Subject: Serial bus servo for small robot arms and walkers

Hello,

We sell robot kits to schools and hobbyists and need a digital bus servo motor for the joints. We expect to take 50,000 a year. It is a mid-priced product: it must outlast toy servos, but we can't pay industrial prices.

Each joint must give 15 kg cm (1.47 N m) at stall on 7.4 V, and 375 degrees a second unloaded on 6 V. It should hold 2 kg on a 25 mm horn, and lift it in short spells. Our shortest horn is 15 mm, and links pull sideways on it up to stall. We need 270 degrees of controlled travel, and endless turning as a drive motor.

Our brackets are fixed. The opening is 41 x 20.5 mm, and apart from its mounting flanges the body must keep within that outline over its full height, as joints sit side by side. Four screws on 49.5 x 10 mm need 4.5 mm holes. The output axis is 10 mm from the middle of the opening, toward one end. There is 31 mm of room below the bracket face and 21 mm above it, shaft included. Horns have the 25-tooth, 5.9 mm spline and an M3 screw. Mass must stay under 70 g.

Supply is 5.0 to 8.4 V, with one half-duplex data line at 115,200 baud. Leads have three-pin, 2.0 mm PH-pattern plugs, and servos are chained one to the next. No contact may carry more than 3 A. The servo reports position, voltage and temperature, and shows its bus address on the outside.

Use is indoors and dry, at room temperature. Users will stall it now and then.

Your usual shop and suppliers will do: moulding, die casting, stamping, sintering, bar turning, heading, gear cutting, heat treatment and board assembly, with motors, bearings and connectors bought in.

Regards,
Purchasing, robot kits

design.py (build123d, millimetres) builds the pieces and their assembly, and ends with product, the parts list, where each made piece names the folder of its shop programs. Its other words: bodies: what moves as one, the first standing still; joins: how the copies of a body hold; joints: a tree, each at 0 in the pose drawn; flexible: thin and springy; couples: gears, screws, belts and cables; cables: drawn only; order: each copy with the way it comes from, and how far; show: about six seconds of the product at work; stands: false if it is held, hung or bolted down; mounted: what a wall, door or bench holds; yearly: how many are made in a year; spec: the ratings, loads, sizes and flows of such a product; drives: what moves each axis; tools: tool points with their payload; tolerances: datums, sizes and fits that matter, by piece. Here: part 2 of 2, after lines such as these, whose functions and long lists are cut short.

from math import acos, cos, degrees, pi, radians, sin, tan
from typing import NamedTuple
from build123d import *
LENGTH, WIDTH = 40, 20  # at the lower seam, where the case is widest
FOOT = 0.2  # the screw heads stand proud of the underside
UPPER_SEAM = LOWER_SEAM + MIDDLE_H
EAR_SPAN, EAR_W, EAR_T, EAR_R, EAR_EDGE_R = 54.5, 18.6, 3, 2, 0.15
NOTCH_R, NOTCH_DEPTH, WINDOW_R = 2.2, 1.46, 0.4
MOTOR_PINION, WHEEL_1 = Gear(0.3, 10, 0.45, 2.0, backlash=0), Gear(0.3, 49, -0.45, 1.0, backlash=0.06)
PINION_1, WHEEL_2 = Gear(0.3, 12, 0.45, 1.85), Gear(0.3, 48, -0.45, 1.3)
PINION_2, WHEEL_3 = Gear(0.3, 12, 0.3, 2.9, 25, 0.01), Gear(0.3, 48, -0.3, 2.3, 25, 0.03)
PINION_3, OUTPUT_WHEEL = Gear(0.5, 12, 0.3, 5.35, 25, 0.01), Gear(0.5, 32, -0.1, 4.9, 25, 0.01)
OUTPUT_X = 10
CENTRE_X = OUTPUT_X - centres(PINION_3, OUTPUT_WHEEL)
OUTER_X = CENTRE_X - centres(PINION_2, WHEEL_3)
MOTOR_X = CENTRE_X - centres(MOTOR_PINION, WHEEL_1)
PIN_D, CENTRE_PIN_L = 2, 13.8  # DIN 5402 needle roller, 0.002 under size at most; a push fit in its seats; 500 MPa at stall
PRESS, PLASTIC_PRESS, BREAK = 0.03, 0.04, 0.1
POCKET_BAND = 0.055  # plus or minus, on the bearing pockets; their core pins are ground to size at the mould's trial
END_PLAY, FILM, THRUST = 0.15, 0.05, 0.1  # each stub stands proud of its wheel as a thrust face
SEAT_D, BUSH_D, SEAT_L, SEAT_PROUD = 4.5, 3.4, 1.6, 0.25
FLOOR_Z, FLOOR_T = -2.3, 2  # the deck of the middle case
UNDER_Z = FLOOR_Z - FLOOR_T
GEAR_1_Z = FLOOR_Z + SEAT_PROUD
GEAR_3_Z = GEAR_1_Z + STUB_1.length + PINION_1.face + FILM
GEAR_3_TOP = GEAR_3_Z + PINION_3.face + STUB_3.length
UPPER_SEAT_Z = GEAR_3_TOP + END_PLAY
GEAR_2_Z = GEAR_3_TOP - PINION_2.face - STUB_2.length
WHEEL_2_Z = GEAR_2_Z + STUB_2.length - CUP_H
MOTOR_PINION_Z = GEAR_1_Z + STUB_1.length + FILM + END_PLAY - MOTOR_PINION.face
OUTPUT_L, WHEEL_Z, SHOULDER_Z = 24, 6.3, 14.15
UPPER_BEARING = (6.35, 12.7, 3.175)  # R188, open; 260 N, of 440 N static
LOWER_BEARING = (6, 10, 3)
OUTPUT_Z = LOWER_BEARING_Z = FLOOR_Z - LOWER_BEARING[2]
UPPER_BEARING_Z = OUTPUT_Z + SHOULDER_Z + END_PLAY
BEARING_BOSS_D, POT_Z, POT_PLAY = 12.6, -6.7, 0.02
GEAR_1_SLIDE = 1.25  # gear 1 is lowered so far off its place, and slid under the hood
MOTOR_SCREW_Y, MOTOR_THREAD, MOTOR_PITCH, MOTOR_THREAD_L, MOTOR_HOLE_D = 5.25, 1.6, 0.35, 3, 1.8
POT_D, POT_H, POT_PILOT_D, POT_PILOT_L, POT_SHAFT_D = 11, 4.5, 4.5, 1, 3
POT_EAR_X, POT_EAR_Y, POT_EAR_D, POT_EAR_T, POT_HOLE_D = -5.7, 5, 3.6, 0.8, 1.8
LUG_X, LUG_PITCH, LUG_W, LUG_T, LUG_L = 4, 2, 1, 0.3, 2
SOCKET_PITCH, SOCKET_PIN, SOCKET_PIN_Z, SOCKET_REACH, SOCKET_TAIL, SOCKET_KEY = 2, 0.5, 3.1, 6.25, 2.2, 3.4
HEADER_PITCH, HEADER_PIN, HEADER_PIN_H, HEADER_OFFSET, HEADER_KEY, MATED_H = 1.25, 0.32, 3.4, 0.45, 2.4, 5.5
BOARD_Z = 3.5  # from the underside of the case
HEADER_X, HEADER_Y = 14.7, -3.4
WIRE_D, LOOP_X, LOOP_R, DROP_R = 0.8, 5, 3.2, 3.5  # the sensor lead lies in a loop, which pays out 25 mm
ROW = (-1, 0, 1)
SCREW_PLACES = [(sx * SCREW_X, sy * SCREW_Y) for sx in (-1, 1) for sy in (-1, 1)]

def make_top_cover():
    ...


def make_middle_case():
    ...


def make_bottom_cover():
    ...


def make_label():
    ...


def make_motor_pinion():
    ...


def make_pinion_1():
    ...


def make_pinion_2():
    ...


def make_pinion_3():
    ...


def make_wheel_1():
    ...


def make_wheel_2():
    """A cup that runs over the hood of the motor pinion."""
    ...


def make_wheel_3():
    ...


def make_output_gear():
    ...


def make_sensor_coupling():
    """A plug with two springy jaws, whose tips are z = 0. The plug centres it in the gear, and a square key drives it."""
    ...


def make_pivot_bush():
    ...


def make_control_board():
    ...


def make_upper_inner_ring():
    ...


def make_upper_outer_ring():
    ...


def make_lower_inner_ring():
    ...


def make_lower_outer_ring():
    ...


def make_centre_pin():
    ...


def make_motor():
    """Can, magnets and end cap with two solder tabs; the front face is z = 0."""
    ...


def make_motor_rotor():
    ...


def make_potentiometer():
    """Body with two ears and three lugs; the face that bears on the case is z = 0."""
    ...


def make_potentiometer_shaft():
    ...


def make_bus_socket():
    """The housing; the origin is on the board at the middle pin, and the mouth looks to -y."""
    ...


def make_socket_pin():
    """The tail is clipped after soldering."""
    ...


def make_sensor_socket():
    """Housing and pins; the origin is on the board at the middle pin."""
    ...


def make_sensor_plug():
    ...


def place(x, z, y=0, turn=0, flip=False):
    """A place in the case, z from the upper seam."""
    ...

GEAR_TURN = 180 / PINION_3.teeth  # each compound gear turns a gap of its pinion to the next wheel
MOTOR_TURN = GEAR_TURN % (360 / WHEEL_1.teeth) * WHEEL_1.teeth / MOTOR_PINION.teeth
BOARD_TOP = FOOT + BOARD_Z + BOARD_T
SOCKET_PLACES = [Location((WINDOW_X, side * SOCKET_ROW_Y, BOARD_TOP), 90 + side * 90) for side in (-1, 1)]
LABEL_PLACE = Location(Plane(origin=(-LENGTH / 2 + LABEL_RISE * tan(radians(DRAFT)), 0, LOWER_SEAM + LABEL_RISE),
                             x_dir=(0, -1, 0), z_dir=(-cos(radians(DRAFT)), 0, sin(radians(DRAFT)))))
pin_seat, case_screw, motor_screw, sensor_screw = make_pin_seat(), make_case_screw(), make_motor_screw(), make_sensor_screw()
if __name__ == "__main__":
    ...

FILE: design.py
    pivot_bush, bus_socket, socket_pin = make_pivot_bush(), make_bus_socket(), make_socket_pin()
    assembly = Compound(children=[
        place(0, 0) * make_middle_case(),  # Middle case-1
        place(0, 0) * make_top_cover(),  # Top cover-1
        Location((0, 0, FOOT)) * make_bottom_cover(),  # Bottom cover-1
        *[Location((x, y, FOOT + NOTCH_DEPTH), (180, 0, 0)) * case_screw for x, y in SCREW_PLACES],  # Case screw
        LABEL_PLACE * make_label(),  # Label-1
        place(OUTPUT_X, OUTPUT_Z) * make_output_gear(),  # Output gear-1
        place(OUTPUT_X, UPPER_BEARING_Z) * make_upper_inner_ring(),  # Upper inner ring-1
        place(OUTPUT_X, UPPER_BEARING_Z) * make_upper_outer_ring(),  # Upper outer ring-1
        place(OUTPUT_X, LOWER_BEARING_Z) * make_lower_inner_ring(),  # Lower inner ring-1
        place(OUTPUT_X, LOWER_BEARING_Z) * make_lower_outer_ring(),  # Lower outer ring-1
        place(OUTPUT_X, OUTPUT_Z) * make_sensor_coupling(),  # Sensor coupling-1
        place(CENTRE_X, GEAR_3_TOP, turn=GEAR_TURN, flip=True) * make_pinion_3(),  # Pinion 3-1
        place(CENTRE_X, GEAR_3_TOP - THRUST, turn=GEAR_TURN, flip=True) * make_wheel_3(),  # Wheel 3-1
        place(OUTER_X, GEAR_2_Z, turn=GEAR_TURN) * make_pinion_2(),  # Pinion 2-1
        place(OUTER_X, WHEEL_2_Z, turn=GEAR_TURN) * make_wheel_2(),  # Wheel 2-1
        place(CENTRE_X, GEAR_1_Z, turn=GEAR_TURN) * make_pinion_1(),  # Pinion 1-1
        place(CENTRE_X, GEAR_1_Z + THRUST, turn=GEAR_TURN) * make_wheel_1(),  # Wheel 1-1
        place(CENTRE_X, GEAR_1_Z - SEAT_L) * make_centre_pin(),  # Centre pin-1
        place(CENTRE_X, GEAR_1_Z - SEAT_L) * pin_seat,  # Pin seat-1
        place(CENTRE_X, UPPER_SEAT_Z + SEAT_L, flip=True) * pin_seat,  # Pin seat-2
        place(OUTER_X, GEAR_2_Z - SEAT_L) * pivot_bush,  # Pivot bush-1
        place(OUTER_X, UPPER_SEAT_Z + SEAT_L, flip=True) * pivot_bush,  # Pivot bush-2
        place(MOTOR_X, UNDER_Z) * make_motor(),  # Motor-1
        place(MOTOR_X, UNDER_Z) * make_motor_rotor(),  # Motor rotor-1
        place(MOTOR_X, MOTOR_PINION_Z + MOTOR_PINION.face, turn=MOTOR_TURN, flip=True) * make_motor_pinion(),  # Motor pinion-1
        *[place(MOTOR_X, FLOOR_Z, side * MOTOR_SCREW_Y) * motor_screw for side in (-1, 1)],  # Motor screw
        place(OUTPUT_X, POT_Z) * make_potentiometer(),  # Potentiometer-1
        place(OUTPUT_X, POT_Z) * make_potentiometer_shaft(),  # Potentiometer shaft-1
        *[place(OUTPUT_X + POT_EAR_X, POT_Z - POT_H, side * POT_EAR_Y, flip=True) * sensor_screw for side in (-1, 1)],  # Sensor screw
        Location((0, 0, FOOT + BOARD_Z)) * make_control_board(),  # Control board-1
        *[at * bus_socket for at in SOCKET_PLACES],  # Bus socket
        *[at * Pos(k * SOCKET_PITCH, 0, 0) * socket_pin for at in SOCKET_PLACES for k in ROW],  # Socket pin
        Location((HEADER_X, HEADER_Y, BOARD_TOP)) * make_sensor_socket(),  # Sensor socket-1
        Location((HEADER_X, HEADER_Y, BOARD_TOP)) * make_sensor_plug(),  # Sensor plug-1
    ])

# ================================================================ Product
UP, DOWN = [0, 0, 1], [0, 0, -1]
STALL_NM, SPEED, TRAVEL = 1.47, 375, 270
SHORT_HORN_R, SPLINE_TIP = 15, [OUTPUT_X, 0, UPPER_SEAM + OUTPUT_Z + OUTPUT_L]
CASE = {"material": "PA6-GF30", "finish": "#38383c plastic"}
BRASS = {"material": "brass C360", "finish": "brass"}
BRONZE = {"material": "phosphor bronze", "finish": "bronze"}
STEEL = {"material": "alloy steel 42CrMo4", "finish": "steel"}
MOTOR = "brushed DC motor 17 x 18, 7.4 V, 2.4 ohm, 3.1 A and 12 mNm at stall, 16800 rpm, knurled shaft"
POT = "endless rotary potentiometer 5 kOhm, 11 mm, blade shaft"
SOCKET = "TE HPI socket 440055-3, PH pattern, 3 pins, 2.0 mm, 3 A"
R188, MR106 = "ball bearing R188 6.35 x 12.7 x 3.175", "ball bearing MR106ZZ 6 x 10 x 3"
HARD = {"material": "bearing steel 100Cr6", "finish": "steel"}
IVORY = {"material": "PA6", "finish": "#f0ece4 plastic"}


def hinge(name, body, x, z):
    return {"name": name, "type": "hinge", "on": "case", "moves": body, "at": [x, 0, UPPER_SEAM + z], "axis": UP}


def mesh(follows, drive, wheel_gear, pinion_gear, between):
    return {"follows": follows, "drive": drive, "ratio": -wheel_gear.teeth / pinion_gear.teeth, "between": between}


def put(copies, way=UP, travel=25):
    return {"put": copies, "from": way, "travel": travel}


def copies(name, first, last):
    return [f"{name}-{k}" for k in range(first, last + 1)]


def pocket_tolerance(bearing, z):
    _, outside, width = bearing
    return {"features": [{"at": [OUTPUT_X, 0, z + width / 2], "d": outside - PLASTIC_PRESS, "size": [-POCKET_BAND, POCKET_BAND]}]}


def sensor_wire(k, colour):
    """From its lug round the loop, where the three lie one above another, and down into the plug."""
    lug = [OUTPUT_X + LUG_X - LUG_T / 2, -k * LUG_PITCH, UPPER_SEAM + POT_Z - POT_H - LUG_L + WIRE_D / 2]
    x, top, drop = HEADER_X + k * HEADER_PITCH, BOARD_TOP + MATED_H, DROP_R + k * (WIRE_D + BREAK)
    way = [(lug, [-1, 0, 0]), ([LOOP_X, HEADER_Y + 2 * LOOP_R, top + drop], [-1, 0, 0]),
           ([LOOP_X - LOOP_R, HEADER_Y + LOOP_R, top + drop], [0, -1, 0]), ([LOOP_X, HEADER_Y, top + drop], [1, 0, 0]),
           ([x - drop, HEADER_Y, top + drop], [1, 0, 0]), ([x, HEADER_Y, top], DOWN)]
    return {"d": WIRE_D, "finish": f"{colour} plastic", "through": [["case", point, heading] for point, heading in way]}


product = {
    "name": "Digital bus servo, 15 kg cm",
    "yearly": 50000,
    "pieces": {
        "Top cover": {"folder": "top_cover", **CASE},
        "Middle case": {"folder": "middle_case", **CASE},
        "Bottom cover": {"folder": "bottom_cover", **CASE},
        "Label": {"folder": "label", "material": "PET", "finish": "#26262a plastic"},
        "Output gear": {"folder": "output_gear", "material": "brass C260", "finish": "brass"},
        "Wheel 1": {"folder": "wheel_1", **BRASS},
        "Wheel 2": {"folder": "wheel_2", **BRASS},
        "Wheel 3": {"folder": "wheel_3", **STEEL},
        "Pinion 1": {"folder": "pinion_1", **BRONZE},
        "Pinion 2": {"folder": "pinion_2", **STEEL},
        "Pinion 3": {"folder": "pinion_3", **STEEL},
        "Motor pinion": {"folder": "motor_pinion", **BRASS},
        "Pin seat": {"folder": "pin_seat", **BRASS},
        "Pivot bush": {"folder": "pivot_bush", **BRASS},
        "Sensor coupling": {"folder": "sensor_coupling", "material": "acetal (POM)", "finish": "white plastic", "flexible": True},
        "Control board": {"folder": "control_board", "material": "FR4", "finish": "green plastic"},
        "Centre pin": {"bought": f"hardened pin, needle roller DIN 5402 {PIN_D} x {CENTRE_PIN_L} G2", **HARD},
        "Case screw": {"bought": "TAPPING 2x32", "finish": "blackened steel"},
        "Sensor screw": {"bought": "TAPPING 1.7x6"},
        "Motor screw": {"bought": "ISO7045 M1.6x4"},  # bought with a locking patch on the thread; drawn plain
        "Upper inner ring": {"bought": R188, **HARD, "grams": 0.5},
        "Upper outer ring": {"bought": R188, **HARD, "grams": 1.1},
        "Lower inner ring": {"bought": MR106, **HARD, "grams": 0.25},
        "Lower outer ring": {"bought": MR106, **HARD, "grams": 0.5},
        "Motor": {"bought": MOTOR, "material": "steel", "finish": "zinc steel", "grams": 12,
                  "threads": [{"male": False, "d": MOTOR_THREAD, "pitch": MOTOR_PITCH, "from": [0, side * MOTOR_SCREW_Y, 0],
                               "to": [0, side * MOTOR_SCREW_Y, -MOTOR_THREAD_L]} for side in (-1, 1)]},
        "Motor rotor": {"bought": MOTOR, "material": "steel", "finish": "copper", "grams": 5.5},
        "Potentiometer": {"bought": POT, "material": "PBT-GF30", "finish": "black plastic", "grams": 1.1},
        "Potentiometer shaft": {"bought": POT, "material": "brass", "finish": "brass", "grams": 0.4},
        "Bus socket": {"bought": SOCKET, **IVORY, "grams": 0.15},
        "Socket pin": {"bought": SOCKET, "material": "brass", "finish": "tin", "grams": 0.02},
        "Sensor socket": {"bought": "Molex PicoBlade socket 53047-0310, 3 pins, 1.25 mm, 1 A", **IVORY, "grams": 0.07},
        "Sensor plug": {"bought": "Molex PicoBlade plug 51021-0300, keyed, crimped on three wires", **IVORY, "grams": 0.05},
    },
    "bodies": {
        "case": ["Middle case-1"],
        "output": ["Output gear-1", "Upper inner ring-1", "Lower inner ring-1", "Sensor coupling-1", "Potentiometer shaft-1"],
        "gear 3": ["Pinion 3-1", "Wheel 3-1"],
        "gear 2": ["Pinion 2-1", "Wheel 2-1"],
        "gear 1": ["Pinion 1-1", "Wheel 1-1"],
        "rotor": ["Motor rotor-1", "Motor pinion-1"],
    },
    "joins": [
        *[[f"Pinion {k}-1", f"Wheel {k}-1", "press"] for k in (1, 2, 3)],
        ["Motor rotor-1", "Motor pinion-1", "press"],
        ["Sensor coupling-1", "Output gear-1", "press"],
        ["Sensor coupling-1", "Potentiometer shaft-1", "clamp"],
        *[[part, "Middle case-1", "press"] for part in ("Lower outer ring-1", "Pin seat-1", "Pivot bush-1")],
        *[[part, "Top cover-1", "press"] for part in ("Upper outer ring-1", "Pin seat-2", "Pivot bush-2")],
        ["Sensor socket-1", "Control board-1", "solder"],
        ["Sensor plug-1", "Sensor socket-1", "press"],
        ["Motor-1", "Control board-1", "solder"],
        *[[pin, "Control board-1", "solder"] for pin in copies("Socket pin", 1, 6)],
        *[[f"Socket pin-{k + 1}", f"Bus socket-{k // len(ROW) + 1}", "press"] for k in range(2 * len(ROW))],
        ["Label-1", "Middle case-1", "glue"],
    ],
    "tolerances": {"Middle case": pocket_tolerance(LOWER_BEARING, LOWER_BEARING_Z),
                   "Top cover": pocket_tolerance(UPPER_BEARING, UPPER_BEARING_Z)},
    "joints": [
        hinge("output", "output", OUTPUT_X, OUTPUT_Z + WHEEL_Z),
        hinge("gear 3", "gear 3", CENTRE_X, GEAR_3_Z),
        hinge("gear 2", "gear 2", OUTER_X, GEAR_2_Z),
        hinge("gear 1", "gear 1", CENTRE_X, GEAR_1_Z),
        hinge("rotor", "rotor", MOTOR_X, MOTOR_PINION_Z),
    ],
    "couples": [
        mesh("gear 3", "output", OUTPUT_WHEEL, PINION_3, ["Pinion 3-1", "Output gear-1"]),
        mesh("gear 2", "gear 3", WHEEL_3, PINION_2, ["Pinion 2-1", "Wheel 3-1"]),
        mesh("gear 1", "gear 2", WHEEL_2, PINION_1, ["Pinion 1-1", "Wheel 2-1"]),
        mesh("rotor", "gear 1", WHEEL_1, MOTOR_PINION, ["Motor pinion-1", "Wheel 1-1"]),
    ],
    "drives": [{"joint": "output", "by": ["Motor-1", "Motor rotor-1"], "rated": STALL_NM / 3, "peak": STALL_NM, "speed": SPEED, "brake": False}],
    "tools": [{"on": "Output gear-1", "at": SPLINE_TIP, "payload_kg": 2}],
    "stands": False,
    "mounted": ["Top cover-1"],  # in use it is bolted down by its ears
    # Rails: VBUS, 5.0 to 8.4 V, 2.9 A at most, from the host through either socket (J1 and J2 in parallel, 3 A a contact);
    #        the host fuses each chain at 3 A, and a chain that needs more is fed at several places. +3V3, 20 mA, from the regulator U2.
    # Motor: bridge Q1 to Q4 (5.8 A at least) on VBUS; its two tabs are soldered into the board at M1, where C8 and C9
    #        take the brushes' noise to ground. Resistors hold the bridge off and the bus free while U1 is in reset or blank.
    # Motor current: shunt R11 under the bridge, to an analogue input of the controller U1, which chops the bridge at a limit. The final
    #        test sets it to give 1.5 N m, at 2.9 A or less, so that 8.4 V and hard reversals overload neither contacts nor teeth.
    # Motor heat: thermistor R7 in a dab of heat paste under the end cap. U1 adds the winding's rise, from the square of the current,
    #        and lowers the limit from 100 C.
    # Potentiometer: ground, wiper and +3V3 by the three wires below, to the keyed plug in J3 and an analogue input of U1.
    # Supply divider: to an analogue input of U1. Bus: buffer U3, half duplex, 115200 baud.
    # There is no brake, fan or stop button: the host cuts VBUS, and U1 ends a stall.
    "cables": [sensor_wire(k, colour) for k, colour in zip(ROW, ("black", "white", "red"))],
    "order": [
        put(["Middle case-1"]),
        put(["Pin seat-1", "Pivot bush-1"]),
        put(["Lower inner ring-1", "Lower outer ring-1"]),
        {"group": "motor", "steps": [put(["Motor-1", "Motor rotor-1"]), put(["Motor pinion-1"], UP, 8)]},
        put(["@motor"], DOWN, 30),
        put(copies("Motor screw", 1, 2)),
        {"group": "gear 1", "steps": [put(["Wheel 1-1"]), put(["Pinion 1-1"], UP, 6)]},
        {"put": ["@gear 1"], "path": [[GEAR_1_SLIDE, 0, 0], [0, 0, 15]]},
        put(["Centre pin-1"]),
        {"group": "gear 2", "steps": [put(["Wheel 2-1"]), put(["Pinion 2-1"], UP, 6)]},
        put(["@gear 2"]),
        {"group": "output", "steps": [put(["Output gear-1"]), put(["Sensor coupling-1"], DOWN, 8)]},  # key turned to its socket
        put(["@output"]),
        {"group": "gear 3", "steps": [put(["Wheel 3-1"]), put(["Pinion 3-1"], DOWN, 6)]},
        put(["@gear 3"]),  # pins and teeth are greased; the grease is not a piece
        {"group": "cover", "steps": [put(["Top cover-1"]), put(["Pin seat-2", "Pivot bush-2"], DOWN, 15),
                                     put(["Upper inner ring-1", "Upper outer ring-1"], DOWN, 18)]},
        put(["@cover"]),
        # The potentiometer comes with its lead; its blade is turned to the jaws, which show in the pilot hole
        put(["Potentiometer-1", "Potentiometer shaft-1"], DOWN, 35),
        put(copies("Sensor screw", 1, 2), DOWN),
        {"group": "board", "steps": [put(["Control board-1"]), put(["Bus socket-1", *copies("Socket pin", 1, 3)], UP, 8),
                                     put(["Bus socket-2", *copies("Socket pin", 4, 6)], UP, 8),
                                     put(["Sensor socket-1"], UP, 8),
                                     put(["Sensor plug-1"], UP, 6)]},  # the lead reaches the board while it is held under the case
        put(["@board"], DOWN, 12),  # onto the two pegs and the motor's tabs, which are then soldered from below
        put(["Bottom cover-1"], DOWN, 15),
        put(copies("Case screw", 1, 4), DOWN, 36),
        put(["Label-1"], [-1, 0, 0], 12),
    ],
    "show": [
        {"move": {"output": TRAVEL / 2}, "seconds": 1},
        {"move": {"output": -TRAVEL / 2}, "seconds": 1.5},
        {"move": {"output": 0}, "seconds": 1},
        {"move": {"output": 720}, "seconds": 2.5, "steady": True},
    ],
    "spec": {
        "size": [EAR_SPAN, WIDTH, UPPER_SEAM + OUTPUT_Z + OUTPUT_L],
        "grams": 59,
        "volts": 7.4,
        "mates": [["Output gear-1", "M3"]],
        "loads": [{"joint": "output", "newton_metres": STALL_NM},
                  {"on": "Output gear-1", "newtons": 1000 * STALL_NM / SHORT_HORN_R, "way": [0, 1, 0], "at": SPLINE_TIP}],
    },
}
